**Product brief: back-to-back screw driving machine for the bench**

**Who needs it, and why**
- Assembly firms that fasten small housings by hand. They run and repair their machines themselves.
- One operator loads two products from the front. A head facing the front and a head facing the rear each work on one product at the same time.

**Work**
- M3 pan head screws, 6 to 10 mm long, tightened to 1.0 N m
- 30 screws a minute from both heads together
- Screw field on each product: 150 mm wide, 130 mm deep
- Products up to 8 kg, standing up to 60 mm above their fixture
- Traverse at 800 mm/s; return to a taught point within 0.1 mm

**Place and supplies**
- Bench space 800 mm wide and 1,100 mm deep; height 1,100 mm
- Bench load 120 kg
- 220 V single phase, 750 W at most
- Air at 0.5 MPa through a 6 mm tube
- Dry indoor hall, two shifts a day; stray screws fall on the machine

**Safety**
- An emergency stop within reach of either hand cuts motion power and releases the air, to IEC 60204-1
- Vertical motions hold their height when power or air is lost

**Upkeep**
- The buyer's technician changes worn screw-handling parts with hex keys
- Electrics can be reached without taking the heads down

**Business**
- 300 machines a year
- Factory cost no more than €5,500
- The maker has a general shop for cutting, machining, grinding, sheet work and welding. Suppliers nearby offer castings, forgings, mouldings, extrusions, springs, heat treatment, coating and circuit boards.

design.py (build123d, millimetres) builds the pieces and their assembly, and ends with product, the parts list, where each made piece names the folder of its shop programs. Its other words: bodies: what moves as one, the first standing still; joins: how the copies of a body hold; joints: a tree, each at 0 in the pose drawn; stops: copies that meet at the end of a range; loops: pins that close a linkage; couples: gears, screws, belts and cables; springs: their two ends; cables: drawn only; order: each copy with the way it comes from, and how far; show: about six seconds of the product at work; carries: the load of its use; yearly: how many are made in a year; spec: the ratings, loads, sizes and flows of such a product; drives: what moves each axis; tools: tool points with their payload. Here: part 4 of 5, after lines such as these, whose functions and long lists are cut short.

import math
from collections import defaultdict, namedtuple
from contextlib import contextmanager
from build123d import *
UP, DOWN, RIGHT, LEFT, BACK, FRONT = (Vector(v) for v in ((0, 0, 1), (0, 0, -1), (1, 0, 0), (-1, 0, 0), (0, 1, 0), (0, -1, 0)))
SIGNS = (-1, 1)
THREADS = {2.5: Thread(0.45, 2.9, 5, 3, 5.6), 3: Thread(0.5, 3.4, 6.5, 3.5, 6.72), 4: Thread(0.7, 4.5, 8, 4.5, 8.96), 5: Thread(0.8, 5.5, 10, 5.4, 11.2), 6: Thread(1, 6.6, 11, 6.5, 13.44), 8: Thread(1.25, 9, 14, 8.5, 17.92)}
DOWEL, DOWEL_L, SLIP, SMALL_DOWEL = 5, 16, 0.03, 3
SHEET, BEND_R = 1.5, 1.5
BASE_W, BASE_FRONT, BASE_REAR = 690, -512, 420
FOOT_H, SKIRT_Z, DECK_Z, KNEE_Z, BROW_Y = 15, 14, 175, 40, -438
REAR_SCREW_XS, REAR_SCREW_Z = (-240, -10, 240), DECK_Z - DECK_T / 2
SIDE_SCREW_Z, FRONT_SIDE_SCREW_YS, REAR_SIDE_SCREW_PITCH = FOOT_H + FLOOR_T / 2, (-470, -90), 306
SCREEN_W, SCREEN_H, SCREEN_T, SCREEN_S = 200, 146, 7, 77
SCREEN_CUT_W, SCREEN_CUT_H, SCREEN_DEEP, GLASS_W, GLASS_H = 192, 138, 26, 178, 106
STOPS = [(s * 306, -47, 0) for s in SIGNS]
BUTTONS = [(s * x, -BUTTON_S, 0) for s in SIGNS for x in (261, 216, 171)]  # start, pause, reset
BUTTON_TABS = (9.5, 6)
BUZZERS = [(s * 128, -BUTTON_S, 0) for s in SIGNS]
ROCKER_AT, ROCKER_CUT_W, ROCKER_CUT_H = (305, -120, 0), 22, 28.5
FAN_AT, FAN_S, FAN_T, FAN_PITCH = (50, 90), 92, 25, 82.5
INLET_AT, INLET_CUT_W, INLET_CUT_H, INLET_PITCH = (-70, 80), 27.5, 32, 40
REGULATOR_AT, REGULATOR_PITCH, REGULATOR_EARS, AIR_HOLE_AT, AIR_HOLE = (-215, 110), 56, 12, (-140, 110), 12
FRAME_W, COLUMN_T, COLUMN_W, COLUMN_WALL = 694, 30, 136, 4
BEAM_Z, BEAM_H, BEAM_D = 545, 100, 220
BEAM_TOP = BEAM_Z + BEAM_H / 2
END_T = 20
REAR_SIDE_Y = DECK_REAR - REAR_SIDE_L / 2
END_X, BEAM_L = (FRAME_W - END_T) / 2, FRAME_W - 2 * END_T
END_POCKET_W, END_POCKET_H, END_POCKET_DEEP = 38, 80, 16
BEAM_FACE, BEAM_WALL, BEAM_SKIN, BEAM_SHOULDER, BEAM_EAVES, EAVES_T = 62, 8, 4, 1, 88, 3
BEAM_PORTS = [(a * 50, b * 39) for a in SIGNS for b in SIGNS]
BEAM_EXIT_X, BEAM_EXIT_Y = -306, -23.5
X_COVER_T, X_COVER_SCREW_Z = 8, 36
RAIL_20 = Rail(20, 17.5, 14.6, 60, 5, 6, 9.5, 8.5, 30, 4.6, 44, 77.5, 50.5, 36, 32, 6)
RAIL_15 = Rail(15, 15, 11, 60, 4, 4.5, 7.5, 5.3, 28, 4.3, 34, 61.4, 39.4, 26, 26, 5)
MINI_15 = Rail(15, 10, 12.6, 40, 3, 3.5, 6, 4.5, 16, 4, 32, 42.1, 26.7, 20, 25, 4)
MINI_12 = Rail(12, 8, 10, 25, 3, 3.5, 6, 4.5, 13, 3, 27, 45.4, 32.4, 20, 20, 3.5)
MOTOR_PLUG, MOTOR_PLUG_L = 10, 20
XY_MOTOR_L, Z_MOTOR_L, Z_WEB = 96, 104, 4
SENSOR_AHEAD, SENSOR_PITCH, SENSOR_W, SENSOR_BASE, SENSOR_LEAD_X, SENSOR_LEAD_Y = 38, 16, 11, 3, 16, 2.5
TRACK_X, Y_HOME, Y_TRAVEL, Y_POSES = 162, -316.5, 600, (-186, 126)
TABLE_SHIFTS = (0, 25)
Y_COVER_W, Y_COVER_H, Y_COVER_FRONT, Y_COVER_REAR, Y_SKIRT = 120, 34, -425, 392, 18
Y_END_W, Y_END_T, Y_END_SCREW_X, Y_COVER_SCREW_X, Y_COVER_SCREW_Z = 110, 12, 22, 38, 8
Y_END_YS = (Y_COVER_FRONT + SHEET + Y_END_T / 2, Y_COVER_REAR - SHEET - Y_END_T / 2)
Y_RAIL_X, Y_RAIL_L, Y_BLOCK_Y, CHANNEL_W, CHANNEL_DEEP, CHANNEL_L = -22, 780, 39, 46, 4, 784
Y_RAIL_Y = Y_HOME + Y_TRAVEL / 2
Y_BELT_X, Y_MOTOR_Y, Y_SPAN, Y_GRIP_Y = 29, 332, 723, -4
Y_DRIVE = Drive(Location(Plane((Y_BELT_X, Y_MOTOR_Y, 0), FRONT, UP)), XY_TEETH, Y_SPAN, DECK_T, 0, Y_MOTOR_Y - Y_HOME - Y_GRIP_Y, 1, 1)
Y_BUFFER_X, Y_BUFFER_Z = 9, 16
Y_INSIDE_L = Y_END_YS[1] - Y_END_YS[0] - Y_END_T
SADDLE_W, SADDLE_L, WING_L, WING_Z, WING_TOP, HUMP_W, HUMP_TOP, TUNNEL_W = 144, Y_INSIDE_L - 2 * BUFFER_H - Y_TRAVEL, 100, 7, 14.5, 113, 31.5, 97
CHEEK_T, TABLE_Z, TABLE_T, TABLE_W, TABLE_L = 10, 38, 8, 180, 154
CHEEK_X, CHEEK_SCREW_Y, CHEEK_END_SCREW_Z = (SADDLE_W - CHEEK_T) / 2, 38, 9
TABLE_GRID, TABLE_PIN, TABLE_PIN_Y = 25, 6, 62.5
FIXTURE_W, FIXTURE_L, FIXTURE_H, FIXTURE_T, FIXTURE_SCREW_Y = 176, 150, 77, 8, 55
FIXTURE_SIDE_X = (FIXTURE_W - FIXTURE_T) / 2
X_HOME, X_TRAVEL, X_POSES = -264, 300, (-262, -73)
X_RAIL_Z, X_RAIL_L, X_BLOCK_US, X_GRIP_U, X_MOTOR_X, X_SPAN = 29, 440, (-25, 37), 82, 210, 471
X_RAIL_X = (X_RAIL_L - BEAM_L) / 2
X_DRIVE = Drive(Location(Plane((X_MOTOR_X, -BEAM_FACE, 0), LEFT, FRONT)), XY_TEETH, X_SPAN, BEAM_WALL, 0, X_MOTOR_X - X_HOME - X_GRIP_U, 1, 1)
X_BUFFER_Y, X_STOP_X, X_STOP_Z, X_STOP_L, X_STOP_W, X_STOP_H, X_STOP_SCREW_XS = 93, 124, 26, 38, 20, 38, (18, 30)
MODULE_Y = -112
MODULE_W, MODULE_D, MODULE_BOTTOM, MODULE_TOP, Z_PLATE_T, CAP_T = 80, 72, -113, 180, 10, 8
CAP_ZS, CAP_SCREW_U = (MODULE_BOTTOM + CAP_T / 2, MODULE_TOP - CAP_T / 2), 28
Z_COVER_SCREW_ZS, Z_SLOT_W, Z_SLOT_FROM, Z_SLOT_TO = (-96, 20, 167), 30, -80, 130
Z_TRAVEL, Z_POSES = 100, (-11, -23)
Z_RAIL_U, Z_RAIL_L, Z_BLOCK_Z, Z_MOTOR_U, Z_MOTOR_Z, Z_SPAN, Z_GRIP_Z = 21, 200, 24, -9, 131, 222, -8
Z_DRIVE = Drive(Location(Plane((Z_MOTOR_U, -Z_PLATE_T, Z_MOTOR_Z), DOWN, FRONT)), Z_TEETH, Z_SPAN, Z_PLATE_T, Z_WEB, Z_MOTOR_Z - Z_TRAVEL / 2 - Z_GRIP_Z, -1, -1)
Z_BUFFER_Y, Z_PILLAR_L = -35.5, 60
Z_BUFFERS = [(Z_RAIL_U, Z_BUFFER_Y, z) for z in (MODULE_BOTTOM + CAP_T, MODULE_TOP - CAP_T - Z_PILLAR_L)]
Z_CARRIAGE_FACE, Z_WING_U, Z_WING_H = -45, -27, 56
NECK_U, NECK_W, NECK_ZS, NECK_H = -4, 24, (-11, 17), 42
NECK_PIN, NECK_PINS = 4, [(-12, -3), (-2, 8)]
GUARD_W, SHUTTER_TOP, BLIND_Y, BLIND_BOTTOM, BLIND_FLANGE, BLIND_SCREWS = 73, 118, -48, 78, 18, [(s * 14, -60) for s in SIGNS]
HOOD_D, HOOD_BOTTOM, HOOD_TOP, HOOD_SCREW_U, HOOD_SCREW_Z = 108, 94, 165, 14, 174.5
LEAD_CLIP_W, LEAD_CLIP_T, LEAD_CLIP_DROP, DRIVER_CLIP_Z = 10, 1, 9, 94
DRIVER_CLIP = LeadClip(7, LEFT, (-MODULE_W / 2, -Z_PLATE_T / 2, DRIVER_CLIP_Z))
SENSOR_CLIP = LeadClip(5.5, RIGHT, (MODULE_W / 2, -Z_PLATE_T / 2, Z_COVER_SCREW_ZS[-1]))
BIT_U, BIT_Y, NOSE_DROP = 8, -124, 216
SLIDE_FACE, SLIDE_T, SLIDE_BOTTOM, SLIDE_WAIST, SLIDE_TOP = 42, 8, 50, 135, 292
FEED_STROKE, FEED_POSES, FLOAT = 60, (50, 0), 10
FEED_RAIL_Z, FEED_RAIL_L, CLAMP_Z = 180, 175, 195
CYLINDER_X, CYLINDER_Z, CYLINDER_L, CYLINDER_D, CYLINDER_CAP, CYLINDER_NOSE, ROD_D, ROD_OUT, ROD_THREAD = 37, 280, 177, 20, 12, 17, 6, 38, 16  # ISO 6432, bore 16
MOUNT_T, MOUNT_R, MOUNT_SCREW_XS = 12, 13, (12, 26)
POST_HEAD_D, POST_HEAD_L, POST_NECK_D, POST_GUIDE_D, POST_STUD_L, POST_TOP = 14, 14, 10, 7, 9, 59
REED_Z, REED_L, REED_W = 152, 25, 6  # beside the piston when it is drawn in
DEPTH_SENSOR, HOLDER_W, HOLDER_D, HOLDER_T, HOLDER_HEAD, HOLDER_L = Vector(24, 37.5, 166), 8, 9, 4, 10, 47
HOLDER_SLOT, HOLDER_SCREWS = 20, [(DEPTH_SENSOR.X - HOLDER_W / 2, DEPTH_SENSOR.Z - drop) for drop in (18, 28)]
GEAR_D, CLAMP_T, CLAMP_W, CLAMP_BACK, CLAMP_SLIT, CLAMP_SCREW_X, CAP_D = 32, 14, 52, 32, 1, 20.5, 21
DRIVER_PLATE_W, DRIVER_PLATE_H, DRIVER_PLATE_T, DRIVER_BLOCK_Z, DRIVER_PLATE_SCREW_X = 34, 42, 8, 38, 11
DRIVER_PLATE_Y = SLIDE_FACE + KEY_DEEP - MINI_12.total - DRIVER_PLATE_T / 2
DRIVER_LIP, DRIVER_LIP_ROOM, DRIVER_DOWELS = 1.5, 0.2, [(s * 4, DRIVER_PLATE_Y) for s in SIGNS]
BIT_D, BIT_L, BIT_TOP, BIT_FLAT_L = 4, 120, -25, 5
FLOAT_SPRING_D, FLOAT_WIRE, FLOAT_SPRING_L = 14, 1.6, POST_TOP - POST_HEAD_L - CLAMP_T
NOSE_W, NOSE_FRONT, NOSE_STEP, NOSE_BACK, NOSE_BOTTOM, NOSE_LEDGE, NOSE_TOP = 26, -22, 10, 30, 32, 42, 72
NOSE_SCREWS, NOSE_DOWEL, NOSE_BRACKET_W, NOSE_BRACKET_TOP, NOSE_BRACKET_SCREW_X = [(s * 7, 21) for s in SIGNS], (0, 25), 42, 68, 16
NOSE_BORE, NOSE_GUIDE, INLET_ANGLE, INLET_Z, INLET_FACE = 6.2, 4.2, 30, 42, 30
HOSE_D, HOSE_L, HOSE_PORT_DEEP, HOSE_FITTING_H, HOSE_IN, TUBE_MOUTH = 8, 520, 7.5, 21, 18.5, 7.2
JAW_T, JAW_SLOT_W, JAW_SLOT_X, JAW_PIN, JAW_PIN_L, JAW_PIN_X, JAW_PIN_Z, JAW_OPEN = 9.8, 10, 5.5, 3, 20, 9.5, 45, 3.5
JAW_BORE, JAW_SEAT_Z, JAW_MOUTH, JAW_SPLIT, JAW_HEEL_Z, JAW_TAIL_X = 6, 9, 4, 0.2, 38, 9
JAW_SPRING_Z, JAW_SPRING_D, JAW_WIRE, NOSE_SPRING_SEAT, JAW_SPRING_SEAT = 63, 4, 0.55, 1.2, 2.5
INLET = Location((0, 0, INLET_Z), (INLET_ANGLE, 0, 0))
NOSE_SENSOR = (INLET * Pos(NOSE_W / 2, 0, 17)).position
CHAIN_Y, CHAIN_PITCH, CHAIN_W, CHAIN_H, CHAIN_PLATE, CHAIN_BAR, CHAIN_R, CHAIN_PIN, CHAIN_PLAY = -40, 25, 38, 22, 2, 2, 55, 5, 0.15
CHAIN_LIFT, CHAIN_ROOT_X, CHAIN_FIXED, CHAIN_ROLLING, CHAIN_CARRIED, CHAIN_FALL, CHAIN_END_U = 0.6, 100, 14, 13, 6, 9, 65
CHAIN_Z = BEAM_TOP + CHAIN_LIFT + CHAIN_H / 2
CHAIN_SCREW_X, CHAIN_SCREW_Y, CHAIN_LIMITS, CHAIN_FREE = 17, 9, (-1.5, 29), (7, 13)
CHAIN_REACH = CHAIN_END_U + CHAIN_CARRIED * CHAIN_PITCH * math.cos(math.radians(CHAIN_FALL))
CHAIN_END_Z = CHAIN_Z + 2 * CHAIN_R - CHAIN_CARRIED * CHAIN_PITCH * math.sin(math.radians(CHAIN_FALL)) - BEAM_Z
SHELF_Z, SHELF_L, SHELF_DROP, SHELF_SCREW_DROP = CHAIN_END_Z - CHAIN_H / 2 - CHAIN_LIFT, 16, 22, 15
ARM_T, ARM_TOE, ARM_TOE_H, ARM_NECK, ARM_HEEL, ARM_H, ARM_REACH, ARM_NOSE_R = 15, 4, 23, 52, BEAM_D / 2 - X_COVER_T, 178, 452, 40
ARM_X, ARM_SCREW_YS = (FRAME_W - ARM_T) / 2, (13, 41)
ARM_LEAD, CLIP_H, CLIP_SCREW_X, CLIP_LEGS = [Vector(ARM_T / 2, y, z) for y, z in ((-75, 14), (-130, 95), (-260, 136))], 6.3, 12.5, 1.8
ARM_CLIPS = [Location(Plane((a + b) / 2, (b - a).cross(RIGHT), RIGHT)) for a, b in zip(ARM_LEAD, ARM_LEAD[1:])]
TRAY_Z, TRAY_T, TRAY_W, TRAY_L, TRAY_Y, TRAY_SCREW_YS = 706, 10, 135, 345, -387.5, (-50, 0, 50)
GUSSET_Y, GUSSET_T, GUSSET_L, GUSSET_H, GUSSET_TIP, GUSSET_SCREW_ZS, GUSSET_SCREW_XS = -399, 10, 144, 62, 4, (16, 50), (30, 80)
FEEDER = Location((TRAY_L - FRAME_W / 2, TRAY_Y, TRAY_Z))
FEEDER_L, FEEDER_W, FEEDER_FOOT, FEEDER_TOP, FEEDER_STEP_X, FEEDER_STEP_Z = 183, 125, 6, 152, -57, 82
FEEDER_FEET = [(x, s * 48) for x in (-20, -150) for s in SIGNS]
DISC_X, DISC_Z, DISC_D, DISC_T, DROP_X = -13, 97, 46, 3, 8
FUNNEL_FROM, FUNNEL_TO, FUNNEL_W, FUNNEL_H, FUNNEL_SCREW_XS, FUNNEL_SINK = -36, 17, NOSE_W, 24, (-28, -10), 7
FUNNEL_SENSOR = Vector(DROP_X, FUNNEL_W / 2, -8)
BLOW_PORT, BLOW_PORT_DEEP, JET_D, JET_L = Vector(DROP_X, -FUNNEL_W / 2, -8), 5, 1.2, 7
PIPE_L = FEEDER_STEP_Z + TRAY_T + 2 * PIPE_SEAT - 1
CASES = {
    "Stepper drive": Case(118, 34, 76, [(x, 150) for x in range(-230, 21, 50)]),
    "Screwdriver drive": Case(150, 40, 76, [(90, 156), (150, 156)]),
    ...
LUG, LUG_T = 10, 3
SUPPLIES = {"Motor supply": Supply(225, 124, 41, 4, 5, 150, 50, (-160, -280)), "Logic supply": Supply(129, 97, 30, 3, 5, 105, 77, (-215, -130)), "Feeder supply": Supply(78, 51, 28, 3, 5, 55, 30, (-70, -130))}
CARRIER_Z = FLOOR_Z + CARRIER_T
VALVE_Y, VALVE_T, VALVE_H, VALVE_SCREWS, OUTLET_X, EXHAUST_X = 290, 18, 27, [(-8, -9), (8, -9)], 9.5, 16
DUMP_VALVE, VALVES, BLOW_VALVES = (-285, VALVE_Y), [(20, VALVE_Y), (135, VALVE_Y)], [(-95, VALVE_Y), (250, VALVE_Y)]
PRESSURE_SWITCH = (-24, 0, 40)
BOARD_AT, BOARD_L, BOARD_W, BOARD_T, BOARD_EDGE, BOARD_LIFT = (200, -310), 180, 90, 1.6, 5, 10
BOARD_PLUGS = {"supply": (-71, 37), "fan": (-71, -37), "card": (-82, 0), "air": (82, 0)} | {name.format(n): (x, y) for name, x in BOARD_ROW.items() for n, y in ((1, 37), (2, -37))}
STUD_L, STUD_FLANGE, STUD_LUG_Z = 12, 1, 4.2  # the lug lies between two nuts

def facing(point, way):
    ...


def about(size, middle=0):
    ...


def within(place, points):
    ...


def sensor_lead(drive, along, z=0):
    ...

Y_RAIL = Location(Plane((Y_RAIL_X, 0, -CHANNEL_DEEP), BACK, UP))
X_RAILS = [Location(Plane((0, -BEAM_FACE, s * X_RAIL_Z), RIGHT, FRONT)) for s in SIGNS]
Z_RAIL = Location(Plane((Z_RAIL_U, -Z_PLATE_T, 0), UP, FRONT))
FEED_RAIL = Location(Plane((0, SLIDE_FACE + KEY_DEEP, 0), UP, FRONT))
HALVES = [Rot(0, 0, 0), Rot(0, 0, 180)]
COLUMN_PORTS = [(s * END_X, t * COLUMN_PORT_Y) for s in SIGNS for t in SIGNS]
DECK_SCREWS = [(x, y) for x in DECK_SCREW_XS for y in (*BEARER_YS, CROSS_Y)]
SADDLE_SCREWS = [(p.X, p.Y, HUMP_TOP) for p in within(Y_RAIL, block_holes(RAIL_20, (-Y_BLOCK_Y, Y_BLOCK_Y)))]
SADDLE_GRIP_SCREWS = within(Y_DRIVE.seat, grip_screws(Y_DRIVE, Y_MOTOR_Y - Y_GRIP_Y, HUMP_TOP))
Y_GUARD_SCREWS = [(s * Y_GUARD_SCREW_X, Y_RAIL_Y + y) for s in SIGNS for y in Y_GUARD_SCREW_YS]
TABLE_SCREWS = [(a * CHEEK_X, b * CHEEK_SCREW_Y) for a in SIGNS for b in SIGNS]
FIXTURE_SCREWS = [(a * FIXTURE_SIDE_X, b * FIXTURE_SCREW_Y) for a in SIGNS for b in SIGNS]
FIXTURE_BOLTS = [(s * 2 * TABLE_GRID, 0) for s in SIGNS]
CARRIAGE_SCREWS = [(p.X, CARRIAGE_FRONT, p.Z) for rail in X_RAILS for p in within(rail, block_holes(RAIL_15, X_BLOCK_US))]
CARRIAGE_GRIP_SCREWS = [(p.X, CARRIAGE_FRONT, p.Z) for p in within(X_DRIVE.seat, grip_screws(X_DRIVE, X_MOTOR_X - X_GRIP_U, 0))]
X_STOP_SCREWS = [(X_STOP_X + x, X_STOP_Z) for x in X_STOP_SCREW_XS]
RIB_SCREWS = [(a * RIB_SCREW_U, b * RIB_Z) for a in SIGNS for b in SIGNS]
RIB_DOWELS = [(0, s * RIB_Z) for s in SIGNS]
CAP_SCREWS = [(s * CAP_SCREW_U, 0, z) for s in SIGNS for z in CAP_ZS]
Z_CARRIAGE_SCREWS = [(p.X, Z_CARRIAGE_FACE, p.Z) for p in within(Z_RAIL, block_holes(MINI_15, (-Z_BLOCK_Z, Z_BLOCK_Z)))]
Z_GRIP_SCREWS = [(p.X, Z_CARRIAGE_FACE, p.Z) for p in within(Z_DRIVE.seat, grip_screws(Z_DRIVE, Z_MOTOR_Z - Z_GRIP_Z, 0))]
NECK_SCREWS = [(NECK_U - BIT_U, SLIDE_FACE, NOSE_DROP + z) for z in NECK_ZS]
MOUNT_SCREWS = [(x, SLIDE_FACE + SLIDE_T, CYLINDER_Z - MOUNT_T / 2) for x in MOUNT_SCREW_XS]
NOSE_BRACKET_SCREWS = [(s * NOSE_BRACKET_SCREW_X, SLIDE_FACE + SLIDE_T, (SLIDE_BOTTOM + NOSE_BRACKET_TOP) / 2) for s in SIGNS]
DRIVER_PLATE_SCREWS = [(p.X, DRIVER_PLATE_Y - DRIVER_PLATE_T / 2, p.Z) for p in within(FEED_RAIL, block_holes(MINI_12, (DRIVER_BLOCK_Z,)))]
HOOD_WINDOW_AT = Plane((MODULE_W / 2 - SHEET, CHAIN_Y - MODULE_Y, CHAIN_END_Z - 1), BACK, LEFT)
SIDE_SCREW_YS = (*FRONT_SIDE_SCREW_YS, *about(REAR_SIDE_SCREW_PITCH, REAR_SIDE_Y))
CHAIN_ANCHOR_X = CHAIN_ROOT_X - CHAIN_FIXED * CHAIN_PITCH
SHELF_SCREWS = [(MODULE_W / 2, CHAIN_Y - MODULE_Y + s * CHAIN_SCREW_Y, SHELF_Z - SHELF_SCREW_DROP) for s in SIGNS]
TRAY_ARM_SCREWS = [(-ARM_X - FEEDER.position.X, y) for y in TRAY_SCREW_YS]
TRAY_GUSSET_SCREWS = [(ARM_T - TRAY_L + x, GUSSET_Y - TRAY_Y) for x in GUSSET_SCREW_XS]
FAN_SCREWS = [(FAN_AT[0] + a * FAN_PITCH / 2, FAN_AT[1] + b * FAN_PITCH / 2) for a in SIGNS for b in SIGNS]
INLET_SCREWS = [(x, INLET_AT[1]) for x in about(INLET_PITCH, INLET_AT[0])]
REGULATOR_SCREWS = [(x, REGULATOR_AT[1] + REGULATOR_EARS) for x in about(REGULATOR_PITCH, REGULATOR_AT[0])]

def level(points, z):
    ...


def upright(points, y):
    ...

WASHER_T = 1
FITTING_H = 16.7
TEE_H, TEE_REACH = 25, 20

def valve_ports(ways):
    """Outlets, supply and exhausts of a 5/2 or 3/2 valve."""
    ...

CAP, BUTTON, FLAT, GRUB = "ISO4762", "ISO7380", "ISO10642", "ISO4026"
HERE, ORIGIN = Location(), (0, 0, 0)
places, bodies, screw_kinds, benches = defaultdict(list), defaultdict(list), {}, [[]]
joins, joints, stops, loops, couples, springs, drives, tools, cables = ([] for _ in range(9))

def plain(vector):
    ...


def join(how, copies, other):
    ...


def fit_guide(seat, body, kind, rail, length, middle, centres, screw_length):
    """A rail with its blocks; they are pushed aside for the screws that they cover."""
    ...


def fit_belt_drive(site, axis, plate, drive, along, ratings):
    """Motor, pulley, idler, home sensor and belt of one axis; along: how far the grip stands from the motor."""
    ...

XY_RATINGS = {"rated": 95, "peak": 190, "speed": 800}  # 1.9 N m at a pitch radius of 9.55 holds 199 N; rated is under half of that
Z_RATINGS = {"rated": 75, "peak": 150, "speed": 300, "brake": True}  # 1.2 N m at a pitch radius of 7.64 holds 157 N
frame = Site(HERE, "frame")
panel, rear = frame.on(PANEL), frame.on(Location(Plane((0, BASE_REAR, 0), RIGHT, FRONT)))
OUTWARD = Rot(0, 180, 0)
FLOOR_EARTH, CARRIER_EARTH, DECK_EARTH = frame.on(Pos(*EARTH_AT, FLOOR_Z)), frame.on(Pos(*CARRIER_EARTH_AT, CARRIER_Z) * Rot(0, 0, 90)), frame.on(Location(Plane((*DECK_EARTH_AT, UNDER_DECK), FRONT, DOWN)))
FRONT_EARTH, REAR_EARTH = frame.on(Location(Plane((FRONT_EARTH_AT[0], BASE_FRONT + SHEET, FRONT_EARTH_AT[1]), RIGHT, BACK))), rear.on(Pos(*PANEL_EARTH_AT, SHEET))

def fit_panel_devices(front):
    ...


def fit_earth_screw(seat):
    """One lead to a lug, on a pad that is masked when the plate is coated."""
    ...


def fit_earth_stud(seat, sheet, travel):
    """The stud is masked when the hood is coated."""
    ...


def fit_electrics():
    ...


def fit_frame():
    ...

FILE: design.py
def fit_y_axis(axis, track, deck, y, shift):
    table, span = track.on(Pos(0, y, 0), axis), [Y_HOME - y, Y_HOME + Y_TRAVEL - y]
    fit_guide(track.on(Y_RAIL), axis, "Y", RAIL_20, Y_RAIL_L, Y_RAIL_Y, about(2 * Y_BLOCK_Y, y), 16)
    fit_belt_drive(track, axis, deck, Y_DRIVE, Y_MOTOR_Y - y - Y_GRIP_Y, XY_RATINGS)
    track.joint(axis, "slide", (Y_RAIL_X, y, 0), BACK, span)
    track.fit("Y guard", *(Pos(0, Y_RAIL_Y, 0) * half for half in HALVES))
    track.screws(BUTTON, 3, 8, level(Y_GUARD_SCREWS, SHEET), UP)
    (saddle,) = table.fit("Y saddle")
    table.screws(FLAT, 5, 10, SADDLE_SCREWS, UP)
    table.screws(FLAT, 3, 12, SADDLE_GRIP_SCREWS, UP)
    track.fit("Y end block", *(Pos(0, end, 0) * half for end, half in zip(Y_END_YS, HALVES)))
    track.screws(CAP, 5, 30, [(s * Y_END_SCREW_X, end, Y_COVER_H - SHEET) for s in SIGNS for end in Y_END_YS], UP, 12)
    buffers = [track.buffers([(Y_BUFFER_X, Y_RAIL_Y + s * Y_INSIDE_L / 2, Y_BUFFER_Z)], FRONT * s) for s in SIGNS]
    track.ends(axis, span, *((saddle, *buffer) for buffer in buffers))
    track.fit("Y cover", Pos(0, (Y_COVER_FRONT + Y_COVER_REAR) / 2, 0))
    for way, end in ((FRONT, Y_COVER_FRONT), (BACK, Y_COVER_REAR)):
        track.screws(BUTTON, 4, 10, [(s * Y_COVER_SCREW_X, end, Y_COVER_SCREW_Z) for s in SIGNS], way)
    join("press", table.fit("Dowel 5x35", *(Pos(s * CHEEK_X, 0, WING_Z + 1) for s in SIGNS)), saddle)
    table.fit("Table cheek", *(Pos(s * CHEEK_X, 0, WING_TOP) for s in SIGNS))
    table.screws(BUTTON, 3, 6, [(s * CHEEK_X, -WING_L / 2, WING_TOP + CHEEK_END_SCREW_Z) for s in SIGNS], FRONT)
    (top,) = table.fit("Table", Pos(0, shift, TABLE_Z))
    table.screws(FLAT, 5, 40, level(TABLE_SCREWS, TABLE_Z + TABLE_T), UP)
    join("press", table.fit("Dowel 6x14", *(Pos(0, shift + s * TABLE_PIN_Y, TABLE_Z + 1) for s in SIGNS)), top)
    fixture = table.on(Pos(0, shift, TABLE_Z + TABLE_T))
    with fixture.built_aside(f"{axis} fixture"):
        fixture.fit("Fixture bottom")
        fixture.fit("Fixture side", *(Pos(s * FIXTURE_SIDE_X, 0, FIXTURE_H / 2) for s in SIGNS))
        fixture.screws(FLAT, 3, 16, level(FIXTURE_SCREWS, 0), DOWN)
    fixture.screws(FLAT, 5, 16, level(FIXTURE_BOLTS, FIXTURE_T), UP)
    (lid,) = fixture.fit("Fixture top", Pos(0, 0, FIXTURE_H - FIXTURE_T))
    fixture.screws(FLAT, 3, 16, level(FIXTURE_SCREWS, FIXTURE_H), UP)
    tools.append({"on": lid, "at": fixture.point((0, 0, FIXTURE_H)), "payload_kg": 8})


def fit_deck():
    with frame.built_aside("deck", UP, 460):
        (deck,) = frame.fit("Deck", Pos(0, 0, DECK_Z))
        fit_earth_screw(DECK_EARTH)
        for n, (s, y, shift) in enumerate(zip(SIGNS, Y_POSES, TABLE_SHIFTS), 1):
            fit_y_axis(f"Y{n}", frame.on(Pos(s * TRACK_X, 0, DECK_Z)), deck, y, shift)
    frame.screws(BUTTON, 5, 20, level(DECK_SCREWS, DECK_Z), UP)


def fit_front_hood():
    """Panel and front sides, welded and coated as one; with four screws out, it draws off forward."""
    with frame.built_aside("front hood", FRONT, 470):
        (front,) = frame.fit("Front panel", Pos(0, BROW_Y, DECK_Z))
        sides = frame.fit("Left front side", Pos(-BASE_W / 2, 0, DECK_Z), way=BACK) + frame.fit("Right front side", Pos(BASE_W / 2, 0, DECK_Z), way=BACK)
        join("weld", sides, front)
        fit_earth_stud(FRONT_EARTH, front, 470)
        fit_panel_devices(front)


def fit_rear_hood():
    """Rear panel and rear sides, likewise."""
    with rear.built_aside("rear hood", DOWN, 380):
        (sheet,) = rear.fit("Rear panel")
        join("weld", frame.fit("Rear side", Pos(-BASE_W / 2, REAR_SIDE_Y, DECK_Z) * HALVES[1], Pos(BASE_W / 2, REAR_SIDE_Y, DECK_Z), way=FRONT), sheet)
        fit_earth_stud(REAR_EARTH, sheet, 60)
        rear.fit("Fan", Pos(*FAN_AT, SHEET))
        rear.fit("Mains inlet", Pos(*INLET_AT, 0) * OUTWARD, way=DOWN)
        rear.fit("Filter regulator", Pos(*REGULATOR_AT, 0) * OUTWARD, way=DOWN)
        for m, length, spots, head, nut in ((4, 30, FAN_SCREWS, 0, SHEET + FAN_T), (3, 8, INLET_SCREWS, -3, SHEET), (4, 8, REGULATOR_SCREWS, -2, SHEET)):
            rear.screws(BUTTON, m, length, level(spots, head), DOWN)
            rear.fit(f"Nut M{m}", *(Pos(p) for p in level(spots, nut)), travel=15)
        join("snap", rear.fit("Grommet", Pos(*AIR_HOLE_AT, 0), way=DOWN, travel=10), sheet)
    rear.screws(BUTTON, 4, 8, [(x, REAR_SCREW_Z, 0) for x in REAR_SCREW_XS], DOWN)


def fit_covers(faces):
    """They go on last, so each comes off with all else in place."""
    fit_front_hood()
    fit_rear_hood()
    for way in (LEFT, RIGHT):
        frame.screws(BUTTON, 3, 8, [(way.X * BASE_W / 2, y, SIDE_SCREW_Z) for y in SIDE_SCREW_YS], way)
    for face in faces:
        face.fit("X cover", Pos(0, -BEAM_D / 2, 0), way=RIGHT, travel=FRAME_W + 10)
        face.screws(BUTTON, 4, 16, [(a * END_X, -BEAM_D / 2, b * X_COVER_SCREW_Z) for a in SIGNS for b in SIGNS], FRONT)

def fit_x_axis(axis, face, beam, x):
    carriage = face.on(Pos(x, MODULE_Y, 0), axis)
    for rail in X_RAILS:
        fit_guide(face.on(rail), axis, "X", RAIL_15, X_RAIL_L, X_RAIL_X, [x + u for u in X_BLOCK_US], 16)
    fit_belt_drive(face, axis, beam, X_DRIVE, X_MOTOR_X - x - X_GRIP_U, XY_RATINGS)
    join("glue", face.fit("Beam trim", Pos(BEAM_EXIT_X, BEAM_EXIT_Y, BEAM_H / 2)), beam)
    face.fit("X stop", Pos(X_STOP_X, -BEAM_FACE, X_STOP_Z), way=FRONT)
    face.screws(FLAT, 5, 45, upright(X_STOP_SCREWS, -BEAM_FACE - X_STOP_H), FRONT)
    (far,) = face.buffers([(X_STOP_X, -X_BUFFER_Y, X_STOP_Z)], LEFT)
    (plate,) = carriage.fit("X carriage", way=FRONT)
    carriage.screws(CAP, 4, 10, CARRIAGE_SCREWS, FRONT, THREADS[4].sink)
    carriage.screws(CAP, 3, 16, CARRIAGE_GRIP_SCREWS, FRONT, THREADS[3].sink)
    join("press", carriage.fit("Dowel 5x16", *(facing(p, FRONT) for p in upright(RIB_DOWELS, DOWEL_L / 2)), way=FRONT), plate)
    return plate, (plate, far)


def fit_beam():
    faces = [frame.on(Pos(0, 0, BEAM_Z) * half) for half in HALVES]
    with frame.built_aside("beam"):
        (beam,) = faces[0].fit("Beam")
        axes = [fit_x_axis(f"X{n}", face, beam, x) for n, (face, x) in enumerate(zip(faces, X_POSES), 1)]
        for n, (face, x, (plate, far)) in enumerate(zip(faces, X_POSES, axes), 1):
            end, span = face.on(Pos(-END_X, 0, 0)), [X_HOME - x, X_HOME + X_TRAVEL - x]
            with end.built_aside(f"end block {n}", LEFT):
                end.fit("End block")
                near = plate, *end.buffers([(END_T / 2, -X_BUFFER_Y, 0)], RIGHT)
            end.screws(CAP, 6, 25, [(-END_T / 2, y, z) for y, z in BEAM_PORTS], LEFT, THREADS[6].sink)
            face.joint(f"X{n}", "slide", (x, -BEAM_FACE, 0), RIGHT, span)
            face.ends(f"X{n}", span, near, far)
    frame.screws(CAP, 8, 100, level(COLUMN_PORTS, BEAM_TOP), UP, BEAM_H - END_POCKET_H)
    return faces


def fit_z_axis(axis, module, z, table_out):
    """The whole stroke is free once the table has run to the middle, under the beam."""
    carriage, span = module.on(Pos(0, 0, z), axis), [end - z for end in about(Z_TRAVEL)]
    with module.built_aside(f"{axis} plate", FRONT):
        (plate,) = module.fit("Z plate")
        module.fit("Z cap", *(Pos(0, -Z_PLATE_T, at) for at in CAP_ZS), way=FRONT)
        module.screws(FLAT, 3, 16, CAP_SCREWS, BACK)
    module.screws(CAP, 5, 16, upright(RIB_SCREWS, -Z_PLATE_T), FRONT, THREADS[5].sink)
    fit_guide(module.on(Z_RAIL), axis, "Z", MINI_15, Z_RAIL_L, 0, about(2 * Z_BLOCK_Z, z), 12)
    fit_belt_drive(module, axis, plate, Z_DRIVE, Z_MOTOR_Z - z - Z_GRIP_Z, Z_RATINGS)
    module.joint(axis, "slide", (Z_RAIL_U, -Z_PLATE_T, z), UP, span, after=table_out)
    module.fit("Buffer pillar", facing(Vector(Z_BUFFERS[1]) + UP * Z_PILLAR_L, DOWN), way=DOWN, travel=10, then=[module.way(FRONT * 50)])
    buffers = [module.buffers([at], way, then=[module.way(FRONT * 50)]) for at, way in zip(Z_BUFFERS, (UP, DOWN))]
    (body,) = carriage.fit("Z carriage", way=FRONT)
    module.ends(axis, span, *((body, *buffer) for buffer in buffers))
    carriage.screws(CAP, 3, 16, Z_CARRIAGE_SCREWS, FRONT, 6.5)
    carriage.screws(CAP, 3, 12, Z_GRIP_SCREWS, FRONT, THREADS[3].sink)
    join("press", carriage.fit("Dowel 4x40", *(facing(p, FRONT) for p in upright(NECK_PINS, Z_CARRIAGE_FACE + 5)), way=FRONT), body)
    carriage.fit("Shutter", Pos(0, Z_CARRIAGE_FACE, 0), way=FRONT)
    module.fit("Slot blind", way=FRONT)
    module.screws(BUTTON, 3, 6, level(BLIND_SCREWS, MODULE_TOP - CAP_T - SHEET), DOWN, then=[module.way(FRONT * 40)])
    module.fit("Z cover", way=FRONT, travel=80)
    for name, (bore, way, screw) in (("Driver lead clip", DRIVER_CLIP), ("Sensor lead clip", SENSOR_CLIP)):
        spots = [(way.X * MODULE_W / 2, -Z_PLATE_T / 2, at) for at in Z_COVER_SCREW_ZS]
        module.screws(BUTTON, 3, 6, [p for p in spots if p != screw], way)
        module.fit(name, Location(Plane(screw, DOWN, way)), way=way, travel=10)
        module.screws(BUTTON, 3, 8, [screw], way, -2 * LEAD_CLIP_T)
    with module.built_aside(f"{axis} hood", UP, 90):
        (hood,) = module.fit("Motor hood")
        join("glue", module.fit("Hood trim", Location(HOOD_WINDOW_AT), way=LEFT, travel=10, then=[DOWN * 80]), hood)
        module.fit("Chain shelf", Pos(MODULE_W / 2, CHAIN_Y - MODULE_Y, SHELF_Z), way=RIGHT)
        module.screws(BUTTON, 3, 6, SHELF_SCREWS, RIGHT, -SHEET)
        module.fit("Nut M3", *(facing(Vector(p) + LEFT * SHEET, LEFT) for p in SHELF_SCREWS), way=LEFT, travel=10, then=[DOWN * 50])
    module.screws(BUTTON, 3, 8, [(s * HOOD_SCREW_U, SHEET, HOOD_SCREW_Z) for s in SIGNS], BACK)
    carriage.fit("Z neck", Pos(NECK_U, Z_CARRIAGE_FACE - SHEET, 0), way=FRONT)
    return carriage.on(Pos(BIT_U, BIT_Y, -NOSE_DROP))


def fit_nose(n, slide):
    """With its two screws out it comes off its dowel, and the pins, jaws and springs can be changed."""
    with slide.built_aside(f"nose {n}", DOWN):
        (nose,) = slide.fit("Nose")
        slide.on(INLET).fit("Hose fitting", Pos(0, 0, INLET_FACE))
        for letter, half in zip("ab", HALVES):
            seat = slide.on(half)
            jaw = seat.on(body=f"jaw {n}{letter}")
            root, tip = (JAW_SLOT_X - NOSE_SPRING_SEAT, 0, JAW_SPRING_Z), (JAW_TAIL_X + JAW_SPRING_SEAT, 0, JAW_SPRING_Z)
            (spring,) = seat.fit("Jaw spring", facing(root, RIGHT), way=RIGHT, travel=15)
            (lever,) = jaw.fit("Jaw", way=RIGHT, travel=20)
            springs.append({"copy": spring, "from": [seat.body, seat.point(root)], "to": [jaw.body, seat.point(tip)]})
            seat.joint(jaw.body, "hinge", (JAW_PIN_X, 0, JAW_PIN_Z), FRONT, [0, JAW_OPEN])
            seat.ends(jaw.body, [0], (lever, nose))
        slide.fit("Jaw pin", *(facing((s * JAW_PIN_X, NOSE_STEP - 0.25, JAW_PIN_Z), FRONT) for s in SIGNS), way=BACK)
        slide.fit("Screw sensor", facing(NOSE_SENSOR, RIGHT), way=RIGHT, travel=15)
    slide.screws(CAP, 4, 16, level(NOSE_SCREWS, NOSE_BOTTOM), DOWN, THREADS[4].sink)
    tools.append({"on": nose, "at": slide.point(ORIGIN), "payload_kg": 3})


def fit_driver_unit(n, slide, feed):
    """The cylinder pushes the spring post; the driver floats on the post and runs on the rail."""
    rod, driver = (slide.on(Pos(0, 0, CLAMP_Z - feed), f"{name} {n}") for name in ("feed", "float"))
    spindle, post, cylinder = driver.on(body=f"spindle {n}"), rod.on(Pos(CYLINDER_X, 0, 0)), slide.on(Pos(CYLINDER_X, 0, CYLINDER_Z))
    with slide.built_aside(f"slide {n}", FRONT):
        slide.fit("Slide plate")
        (runner,) = fit_guide(slide.on(FEED_RAIL), driver.body, "Feed", MINI_12, FEED_RAIL_L, FEED_RAIL_Z, [CLAMP_Z - feed + DRIVER_BLOCK_Z], 10)
        cylinder.fit("Cylinder mount", way=FRONT)
        (bracket,) = slide.fit("Nose bracket", way=FRONT)
        join("press", slide.fit("Dowel 3x16", Pos(*NOSE_DOWEL, NOSE_LEDGE - DOWEL_L / 2), way=DOWN), bracket)
        slide.screws(FLAT, 4, 16, MOUNT_SCREWS + NOSE_BRACKET_SCREWS, BACK)
        fit_nose(n, slide)
        slide.fit("Sensor holder", way=FRONT)
        slide.screws(CAP, 3, 10, upright(HOLDER_SCREWS, SLIDE_FACE - HOLDER_T), FRONT)
        slide.fit("Depth sensor", facing(DEPTH_SENSOR, RIGHT), way=RIGHT, travel=15)
    slide.screws(CAP, 5, 40, NECK_SCREWS, FRONT, THREADS[5].sink, aside={runner: slide.way(DOWN * (FEED_STROKE + 5 - feed))})
    with driver.built_aside(f"driver slide {n}", FRONT):
        (plate,) = driver.fit("Driver plate")
        join("press", driver.fit("Dowel 3x16", *(Pos(p) for p in level(DRIVER_DOWELS, CLAMP_T - DOWEL_L / 2)), way=DOWN), plate)
        (clamp,) = driver.fit("Driver clamp", way=DOWN)
        driver.screws(CAP, 4, 20, [(s * DRIVER_PLATE_SCREW_X, DRIVER_PLATE_Y, 0) for s in SIGNS], DOWN)
        (spring,) = post.fit("Float spring", Pos(0, 0, CLAMP_T))
        (stem,) = post.fit("Spring post")
        (washer,) = post.fit("Washer M5", facing(ORIGIN, DOWN), way=DOWN, travel=15)
        post.fit("Lock nut M5", facing(DOWN * WASHER_T, DOWN), way=DOWN, travel=15)
    driver.screws(CAP, 3, 8, DRIVER_PLATE_SCREWS, FRONT, 3)
    with driver.built_aside(f"screwdriver {n}", UP, 260):
        motor, head, cap, shaft = driver.step(driver.put("Screwdriver motor") + driver.put("Gear head") + driver.put("Encoder cap") + spindle.put("Spindle"))
        join("snap", spindle.fit("Bit", Pos(0, 0, BIT_TOP), way=DOWN, travel=30), shaft)  # the chuck's ball catch holds it
    join("clamp", [clamp, *driver.fit("Clamp cap", way=FRONT)], head)
    driver.screws(CAP, 4, 25, [(s * CLAMP_SCREW_X, -CAP_D, CLAMP_T / 2) for s in SIGNS], FRONT, THREADS[4].sink)
    post.fit("Thin nut M6", Pos(0, 0, POST_TOP), way=FRONT)
    cylinder.fit("Cylinder nut", facing(DOWN * MOUNT_T, DOWN), way=FRONT)  # both nuts are held in place as the cylinder comes down, and then tightened
    barrel, piston = cylinder.step(cylinder.put("Feed cylinder") + cylinder.on(body=rod.body).put("Piston rod", Pos(0, 0, -feed)), UP, 110)
    cylinder.fit("Elbow", *CYLINDER_PORTS, way=RIGHT, travel=15)
    reed, band = cylinder.fit("Reed switch", Pos(0, 0, REED_Z), way=BACK, travel=15), cylinder.put("Reed band", Pos(0, 0, REED_Z))
    benches[-1].append({"put": band, "in_place": "opened"})
    join("clamp", [barrel, *reed], *band)
    stroke = [-feed, FEED_STROKE - feed]
    cylinder.joint(rod.body, "slide", ORIGIN, DOWN, stroke)
    cylinder.ends(rod.body, stroke, (piston, barrel), (piston, barrel))
    post.joint(driver.body, "slide", ORIGIN, UP, [0, FLOAT])
    post.ends(driver.body, [0, FLOAT], (clamp, washer), (clamp, stem))
    driver.joint(spindle.body, "hinge", ORIGIN, DOWN)
    springs.append({"copy": spring, "from": [rod.body, post.point((0, 0, CLAMP_T + FLOAT_SPRING_L))], "to": [driver.body, post.point((0, 0, CLAMP_T))]})
    drives.append({"joint": rod.body, "by": [barrel, piston], "rated": 75, "peak": 90, "speed": 300})  # 173 mm2 at 0.5 and 0.6 MPa, less the seals' friction
    drives.append({"joint": spindle.body, "by": [motor, shaft], "rated": 1.15, "peak": 3.4, "speed": 4500})  # 0.32 N m and 3000 rpm through 4:1
    return driver


def fit_feeder(n, half):
    arm, tray = half.on(Pos(-ARM_X, 0, BEAM_TOP)), half.on(FEEDER)
    disc = tray.on(Pos(DISC_X, 0, DISC_Z), f"feeder {n}")
    arm.fit("Feeder arm")
    arm.screws(CAP, 6, 30, [(0, -y, ARM_TOE_H) for y in ARM_SCREW_YS], UP, THREADS[6].sink)
    for clip in ARM_CLIPS:
        seat = arm.on(clip)
        seat.step(seat.put("P-clip") + seat.put("P-clip liner"), travel=10, then=[UP * 150])
        seat.screws(BUTTON, 5, 10, [(CLIP_SCREW_X, 0, CLIP_LEGS)], UP)
    with tray.built_aside(f"tray {n}", RIGHT, 20, [half.way(FRONT * 140)]):
        tray.fit("Feeder tray")
        tray.fit("Gusset", Pos(ARM_T - TRAY_L, GUSSET_Y - TRAY_Y, 0))
        tray.screws(FLAT, 5, 20, level(TRAY_GUSSET_SCREWS, -TRAY_T), DOWN)
        unit = tray.step([copy for name in FEEDER_PARTS for copy in tray.put(name)] + disc.put("Feeder disc"))
        tray.screws(FLAT, 4, 16, level(FEEDER_FEET, -TRAY_T), DOWN)
        tray.fit("Drop pipe", Pos(DROP_X, 0, (FEEDER_STEP_Z - TRAY_T - PIPE_L) / 2), way=DOWN, travel=110)
        funnel = tray.on(Pos(0, 0, -TRAY_T))
        funnel.fit("Funnel block", way=DOWN)
        funnel.screws(CAP, 4, 25, [(x, 0, -FUNNEL_H) for x in FUNNEL_SCREW_XS], DOWN, FUNNEL_SINK)
        funnel.fit("Hose fitting", facing((DROP_X, 0, -FUNNEL_H), DOWN), way=DOWN)
        funnel.fit("Elbow", BLOW_ELBOW, way=FRONT, travel=15)
        funnel.fit("Screw sensor", facing(FUNNEL_SENSOR, BACK), way=BACK, travel=15)
    tray.screws(FLAT, 5, 20, level(TRAY_ARM_SCREWS, -TRAY_T), DOWN)
    half.screws(CAP, 5, 20, [(-FRAME_W / 2, GUSSET_Y, TRAY_Z + z) for z in GUSSET_SCREW_ZS], LEFT, THREADS[5].sink)
    tray.joint(disc.body, "hinge", (DISC_X, 0, DISC_Z), UP)
    drives.append({"joint": disc.body, "by": [unit[0], unit[-1]], "rated": 0.03, "peak": 0.05, "speed": 360})
    return tray


def zero_of(rising, low, high):
    for _ in range(32):
        middle = (low + high) / 2
        low, high = (middle, high) if rising(middle) < 0 else (low, middle)
    return low


def chain_pins(x):
    """The pins of the rolling links, from the root, with the carriage at x: along the beam, round the bend and back."""

    def track(s, straight):
        turn = min(max(s - straight, 0) / CHAIN_R, math.pi)
        return min(s, straight) + CHAIN_R * math.sin(turn) - max(s - straight - math.pi * CHAIN_R, 0), CHAIN_R * (1 - math.cos(turn))

    def laid(straight):
        s, pins = 0, [(0, 0)]
        for _ in range(CHAIN_ROLLING):
            s = zero_of(lambda t: math.dist(track(t, straight), pins[-1]) - CHAIN_PITCH, s, s + 1.1 * CHAIN_PITCH)
            pins.append(track(s, straight))
        return pins

    return laid(zero_of(lambda straight: laid(straight)[-1][0] + CHAIN_ROOT_X - x - CHAIN_REACH, 0, X_TRAVEL / 2 + 5))


def chain_bends(x):
    pins = chain_pins(x)
    headings = [0] + [math.degrees(math.atan2(b[1] - a[1] + 1e-9, b[0] - a[0])) for a, b in zip(pins, pins[1:])]
    return [b - a for a, b in zip(headings, headings[1:])]


def fit_chain_end(end, name):
    """Returns the places of its screws on the face below it."""
    benches[-1].append({"put": end.put(name), "in_place": "opened"})
    spots = [Vector(-CHAIN_SCREW_X, s * CHAIN_SCREW_Y, -CHAIN_H / 2 - CHAIN_LIFT) for s in SIGNS]
    end.screws(BUTTON, 3, 6, spots, UP, -CHAIN_BAR, room=300)
    return spots


def fit_chain(n, half, module, x):
    link, links, carried = half.on(Pos(CHAIN_ROOT_X, CHAIN_Y, CHAIN_Z)), [], module.on(Pos(CHAIN_END_U, CHAIN_Y - MODULE_Y, CHAIN_END_Z))
    for k, bend in enumerate(chain_bends(x), 1):
        link.joint(f"chain {n}.{k}", "hinge", ORIGIN, FRONT, [round(limit - bend, 2) for limit in CHAIN_LIMITS], limp=True)
        links.append(link.on(Rot(0, -bend, 0), f"chain {n}.{k}"))
        benches[-1].append({"put": links[-1].put("Chain link"), "in_place": "opened"})
        link = links[-1].on(Pos(CHAIN_PITCH, 0, 0))
    loops.append({"between": [link.body, module.body], "at": link.point(ORIGIN), "axis": link.way(FRONT)})
    carried.fit("Nut M3", *(facing(p + DOWN * SHEET, DOWN) for p in fit_chain_end(carried, "Chain carried run")), way=DOWN, travel=6)
    return links, carried


FEEDER_PARTS = ("Feeder case", "Feeder front side", "Feeder back side", "Feeder trim", "Feeder works")
CYLINDER_PORTS = [Location(Plane((CYLINDER_D / 2, 0, z), UP, RIGHT)) for z in (CYLINDER_CAP / 2, CYLINDER_L - CYLINDER_CAP / 2)]
BLOW_ELBOW = Location(Plane(BLOW_PORT, LEFT, FRONT))
Head = namedtuple("Head", "half module slide driver tray links carried")

fit_frame()
fit_deck()
faces, heads = fit_beam(), []
for n, (face, half, x, y, z, feed) in enumerate(zip(faces, HALVES, X_POSES, Y_POSES, Z_POSES, FEED_POSES), 1):
    module = face.on(Pos(x, MODULE_Y, 0), f"X{n}")
    fit_chain_end(frame.on(half * Pos(CHAIN_ANCHOR_X, CHAIN_Y, CHAIN_Z)), "Chain fixed run")
    slide = fit_z_axis(f"Z{n}", module, z, {f"Y{n}": -y})
    heads.append(Head(frame.on(half), module, slide, fit_driver_unit(n, slide, feed), fit_feeder(n, frame.on(half)), *fit_chain(n, frame.on(half), module, x)))
fit_electrics()
fit_covers(faces)


# ---- Cables and tubes
DARK, GREY, RED, BLUE, EARTH, CLEAR = "black rubber", "grey plastic", "red plastic", "blue plastic", "#8db600 plastic", "#e4e9ec plastic"
HARNESS_Z, OVERHEAD_Z, ARCH_Z, PLUG_IN, SECOND_LAYER = 116, 136, 155, 3, 5


def run(site, d, *corners):
    """Points and directions along straight runs, joined by bends of a little over three diameters' radius."""
    corners = [Vector(c) for c in corners]
    ways = [(b - a).normalized() for a, b in zip(corners, corners[1:])]
    stations = [(corners[0], ways[0])]
    for corner, before, after in zip(corners[1:], ways, ways[1:]):
        cut = 3.1 * d * math.tan(math.radians(before.get_angle(after)) / 2)
        stations += [(corner - before * cut, before), (corner + after * cut, after)]
    return free(site, *stations, (corners[-1], ways[-1]))


def free(site, *stations):
    return [[site.body, site.point(p), site.way(Vector(way).normalized())] for p, way in stations]


def cable(d, finish, *parts):
    cables.append({"d": d, "finish": finish, "through": [station for part in parts for station in part]})


def terminal(name, k, unit=0):
    """The k-th terminal of a unit on a carrier, from the front."""
    if name in SUPPLIES:
        supply = SUPPLIES[name]
        return Vector(supply.place[0] + supply.l / 2 - 8, supply.place[1] + 9.5 * (k - 2), CARRIER_Z + 18 - PLUG_IN)
    case = CASES[name]
    return Vector(case.places[unit][0], case.places[unit][1] + 10 * k - 5 * ((case.l - 2 * LUG - 18) // 10), CARRIER_Z + case.h - PLUG_IN)


def plug(name, pin=0):
    return Vector(*BOARD_AT, CARRIER_Z + BOARD_LIFT + BOARD_T) + Vector(BOARD_PLUGS[name]) + RIGHT * 2.5 * pin


def rising(point, z=None):
    return [point, Vector(point.X, point.Y, z or HARNESS_Z + len(cables) % 3 * 2)]


def leaving(site, point, way, length):
    start = Vector(site.point(point))
    return [start, start + Vector(site.way(way)) * length]


def wire(d, finish, start, end, *between, z=None):
    """From one end to the other over the units; an end is a terminal that looks up, or the first corners of its way."""
    start, end = (e if isinstance(e, list) else rising(e, z) for e in (start, end))
    cable(d, finish, run(frame, d, *start, *between, *reversed(end)))


def pair(d, start, end, z=None):
    """A red lead and a blue one beside it."""
    start, end = (e if isinstance(e, list) else rising(e, z) for e in (start, end))
    across = (end[-1] - start[-1]).cross(UP).normalized() * (d / 2 + 1.5)
    for finish, s in zip((RED, BLUE), SIGNS):
        wire(d, finish, *([corner + across * s for corner in corners] for corners in (start, end)))


def behind_panel(at, deep, side=0, row=0):
    start, corner = leaving(panel, Vector(at) + Vector(side, row, -deep), DOWN, 16)
    return [start, corner, Vector(corner.X, -380, min(corner.Z, HARNESS_Z))]


def wire_supplies():
    inlet = (INLET_AT[0], INLET_AT[1] + 3, 32)
    wire(5, DARK, leaving(rear, inlet, UP, 30), behind_panel(ROCKER_AT, 26), (120, 245, 112), (310, 225, 112), (310, -300, 112))
    wire(5, DARK, behind_panel(ROCKER_AT, 26, row=10), rising(terminal("Mains filter", 5), 104), (300, -300, 104), (300, 120, 104))
    stud = STUD_LUG_Z + 2.3
    for k, (start, *between) in enumerate((
        (terminal("Motor supply", 2),),
        (leaving(CARRIER_EARTH, (17, 0, 2.3), RIGHT, 18), (300, -150, 62)),
        (leaving(FRONT_EARTH, (17, 0, stud), RIGHT, 50), (307, -420, 66), (307, 60, 66)),
        (leaving(REAR_EARTH, (17, 0, stud), RIGHT, 16), (-40, 366, 60), (275, 366, 60)),
        (leaving(DECK_EARTH, (17, 0, 2.3), RIGHT, 20),),
        (leaving(FLOOR_EARTH, (17, 0, 2.3), RIGHT, 18), (325, 360, 70)),
        (leaving(rear, Vector(inlet) + BACK * 4, UP, 19), (280, 369, 87)),
    ), 1):
        wire(3, EARTH, start, rising(terminal("Earth bar", k), 66 if k > 1 else None), *between)
    for start, end in ((("Mains filter", 0), ("Logic supply", 4)), (("Mains filter", 1), ("Contactor", 0)), (("Contactor", 1), ("Motor supply", 4)), (("Contactor", 2), ("Feeder supply", 4))):
        wire(5, DARK, terminal(*start), terminal(*end))
    pair(3.6, terminal("Motor supply", 0), terminal("Terminal strip", 10), z=96)
    pair(2.6, terminal("Terminal strip", 9), terminal("Brake chopper", 7), z=96)
    for k, (name, unit) in enumerate([("Stepper drive", n) for n in range(6)] + [("Screwdriver drive", n) for n in range(2)]):
        pair(2.6, terminal("Terminal strip", k), terminal(name, 3, unit), z=118)
        wire(4, GREY, terminal("Motion card", 6 + k), terminal(name, 2, unit))
    *screen, foot = behind_panel((-60, -SCREEN_S - 40, 0), SCREEN_DEEP)
    for end in (plug("supply"), terminal("Motion card", 0), terminal("Safety relay", 0), screen + rising(foot, 80)):
        pair(2.2, terminal("Logic supply", 0), end, z=118)


def wire_controls():
    wire(5, GREY, terminal("Motion card", 1), behind_panel((60, -SCREEN_S - 40, 0), SCREEN_DEEP))
    wire(7, GREY, terminal("Motion card", 3), plug("card"), z=96)
    left, right = (behind_panel(at, 47, -s * 5) for s, at in zip(SIGNS, STOPS))
    pair(2, left, right)
    for k, (s, at) in enumerate(zip(SIGNS, STOPS), 1):
        pair(2, behind_panel(at, 47, s * 5), rising(terminal("Safety relay", k), 119))
    pair(2, terminal("Safety relay", 6), terminal("Contactor", 4), z=119)
    pair(2, terminal("Safety relay", 5), terminal("Motion card", 4), z=119)
    coils = [(terminal("Safety relay", 7), DUMP_VALVE)] + [(plug(f"{name} {n}"), place) for name, row in (("valve", VALVES), ("blow", BLOW_VALVES)) for n, place in enumerate(row, 1)]
    for end, (x, y) in coils:
        pair(2, end, Vector(x + 59, y, CARRIER_Z + VALVE_T), z=119)
    wire(3, GREY, plug("air"), Vector(*DUMP_VALVE, CARRIER_Z) + Vector(PRESSURE_SWITCH))
    wire(3, DARK, plug("fan"), leaving(rear, (FAN_AT[0], FAN_AT[1] + FAN_S / 2 - 1, SHEET + FAN_T), UP, 25), (FAN_AT[0], 40, HARNESS_Z))
    tabs, (first, second) = about(BUTTON_TABS[0]), about(BUTTON_TABS[1])
    for n, s in enumerate(SIGNS, 1):
        # The socket's pins: 24 V, ground, start, pause, reset, buzzer
        buttons = [at for at in BUTTONS if at[0] * s > 0]
        for at, deep, pins in [(at, 37, (k, 1)) for k, at in enumerate(buttons, 2)] + [(BUZZERS[n - 1], 42, (0, 5))]:
            for finish, side, pin in zip((RED, BLUE), tabs, pins):
                wire(1.4, finish, behind_panel(at, deep, side, first), plug(f"panel {n}", pin - 2.5), z=91)
        for finish, side, end in zip((RED, BLUE), tabs, (terminal("Safety relay", 3), terminal("Contactor", 3))):  # the reset button's second contact
            wire(1.4, finish, behind_panel(buttons[-1], 37, side, second), end + LEFT * 1.5, z=119)
    wire(1.4, BLUE, terminal("Contactor", 3) + RIGHT * 1.5, terminal("Safety relay", 3) + RIGHT * 1.5, z=119)  # back through the contactor's mirror contact
    for n, (s, unit) in enumerate(zip(SIGNS, (2, 5)), 1):
        seat = frame.on(Pos(s * TRACK_X, 0, DECK_Z) * Y_DRIVE.seat)
        wire(7, DARK, leaving(seat, (MOTOR_PLUG_L / 2, 0, -XY_MOTOR_L - MOTOR_PLUG / 2), RIGHT, 45), rising(terminal("Stepper drive", 8, unit), OVERHEAD_Z), (s * TRACK_X + Y_BELT_X, 255, OVERHEAD_Z))
        cable(2.5, GREY, run(frame, 2.5, *within(seat.at, sensor_corners(Y_DRIVE, 85)), *reversed(rising(plug(f"Y{n}"), DECK_Z - 85))))


def sensor_corners(drive, deep):
    return [sensor_lead(drive, 3.5, 6), sensor_lead(drive, SENSOR_LEAD_X, 6), sensor_lead(drive, SENSOR_LEAD_X, -deep)]


def pipe_air():
    (outlet,), (supply,), _ = valve_ports(3)
    dump, *tees, last = (frame.on(Pos(*place, CARRIER_Z)) for place in sorted([DUMP_VALVE, *VALVES, *BLOW_VALVES]))
    mouth, tee, z = FITTING_H - 14, Vector(supply) + FRONT * TEE_H, CARRIER_Z + VALVE_T / 2
    port = Vector(rear.point((REGULATOR_AT[0] + 24, REGULATOR_AT[1], -26)))
    x, high = AIR_HOLE_AT
    wire(6, BLUE, [port, (x, port.Y, high), (x, 392, high), (x, 392, 56), (x, 222, 56)], leaving(dump, Vector(supply) + FRONT * mouth, FRONT, 52))
    wire(6, BLUE, leaving(dump, Vector(outlet) + BACK * mouth, BACK, 40), leaving(tees[0], tee + LEFT * 6, LEFT, 70), (-185, 346, z))
    for before, after in zip(tees, tees[1:]):
        cable(6, BLUE, run(frame, 6, before.point(tee + RIGHT * 6), after.point(tee + LEFT * 6)))
    wire(6, BLUE, leaving(tees[-1], tee + RIGHT * 6, RIGHT, 40), leaving(last, Vector(supply) + FRONT * mouth, FRONT, 45))


def from_valve(place, outlet, y, z):
    """Back, up, and forward over the drives to the height of a column's window."""
    start = leaving(frame.on(Pos(*place, CARRIER_Z)), Vector(outlet) + BACK * (FITTING_H - 14), BACK, 32)
    return [*start, start[1] + UP * 110, (start[1].X, 60, start[1].Z + 110), (min(start[1].X, 200), y, z)]


def up_the_column(half, d, start, x, y, z):
    """From the base through the column's window, to the first corner inside the column."""
    window = within(half.at, [(-265, y, z), (x, y, z)])
    return [*start, *window]


def through_the_chain(head, d, start, lane, y, layer=0):
    """From the base up the column, out of the beam's top and through the chain, as far as its carried end; layer: how far it lies outside the others."""
    exit_x, exit_y, x, z = BEAM_EXIT_X - (9 if d > 5 else 1) - layer, BEAM_EXIT_Y - 7 + 0.7 * y, -END_X - 1.5 + 0.8 * layer, CHAIN_Z - layer
    climb = within(head.half.at, [(x, lane, BEAM_Z - 38), (-317, lane, BEAM_Z - 12), (exit_x, exit_y, BEAM_Z + 30), (exit_x, exit_y, BEAM_TOP + 8 * d + 4), (CHAIN_ANCHOR_X - 2, CHAIN_Y + y, z), (CHAIN_ROOT_X - 5, CHAIN_Y + y, z)])
    rolling = [station for link in head.links for station in free(link, ((CHAIN_PITCH / 2, y, -layer), RIGHT))]
    falling = head.carried.on(Rot(0, -CHAIN_FALL, 0))
    return run(frame, d, *up_the_column(head.half, d, start, x, lane, 68 + layer), *climb) + rolling + free(falling, (((CHAIN_CARRIED - 0.5) * CHAIN_PITCH, y, layer), LEFT), ((CHAIN_PITCH, y, layer), LEFT))


def lay_hose(head):
    spout, mouth = head.tray.on(facing((DROP_X, 0, -TRAY_T - FUNNEL_H), DOWN)), head.slide.on(INLET * Pos(0, 0, INLET_FACE))
    collar, bottom = UP * HOSE_FITTING_H, UP * (HOSE_FITTING_H - HOSE_IN)

    def line(bow):
        belly = [head.slide.point(Vector(p) + Vector(-0.5, -0.85, 0) * bow * share) for p, share in (((12, -84, 230), 1), ((-32, -69, 182), 0.8))]
        return Edge.make_spline([Vector(p) for p in (spout.point(collar), *belly, mouth.point(collar))], [Vector(spout.way(UP)), Vector(mouth.way(DOWN))])

    hose = line(zero_of(lambda bow: line(bow).length + 2 * HOSE_IN - HOSE_L, -20, 150))
    between = [[body, plain(hose @ t), plain(hose % t)] for body, t in ((spout.body, 0.15), (mouth.body, 0.55), (mouth.body, 0.7), (mouth.body, 0.85))]
    cable(HOSE_D, CLEAR, free(spout, (bottom, UP), (collar, UP)), between, free(mouth, (collar, DOWN), (bottom, DOWN)))
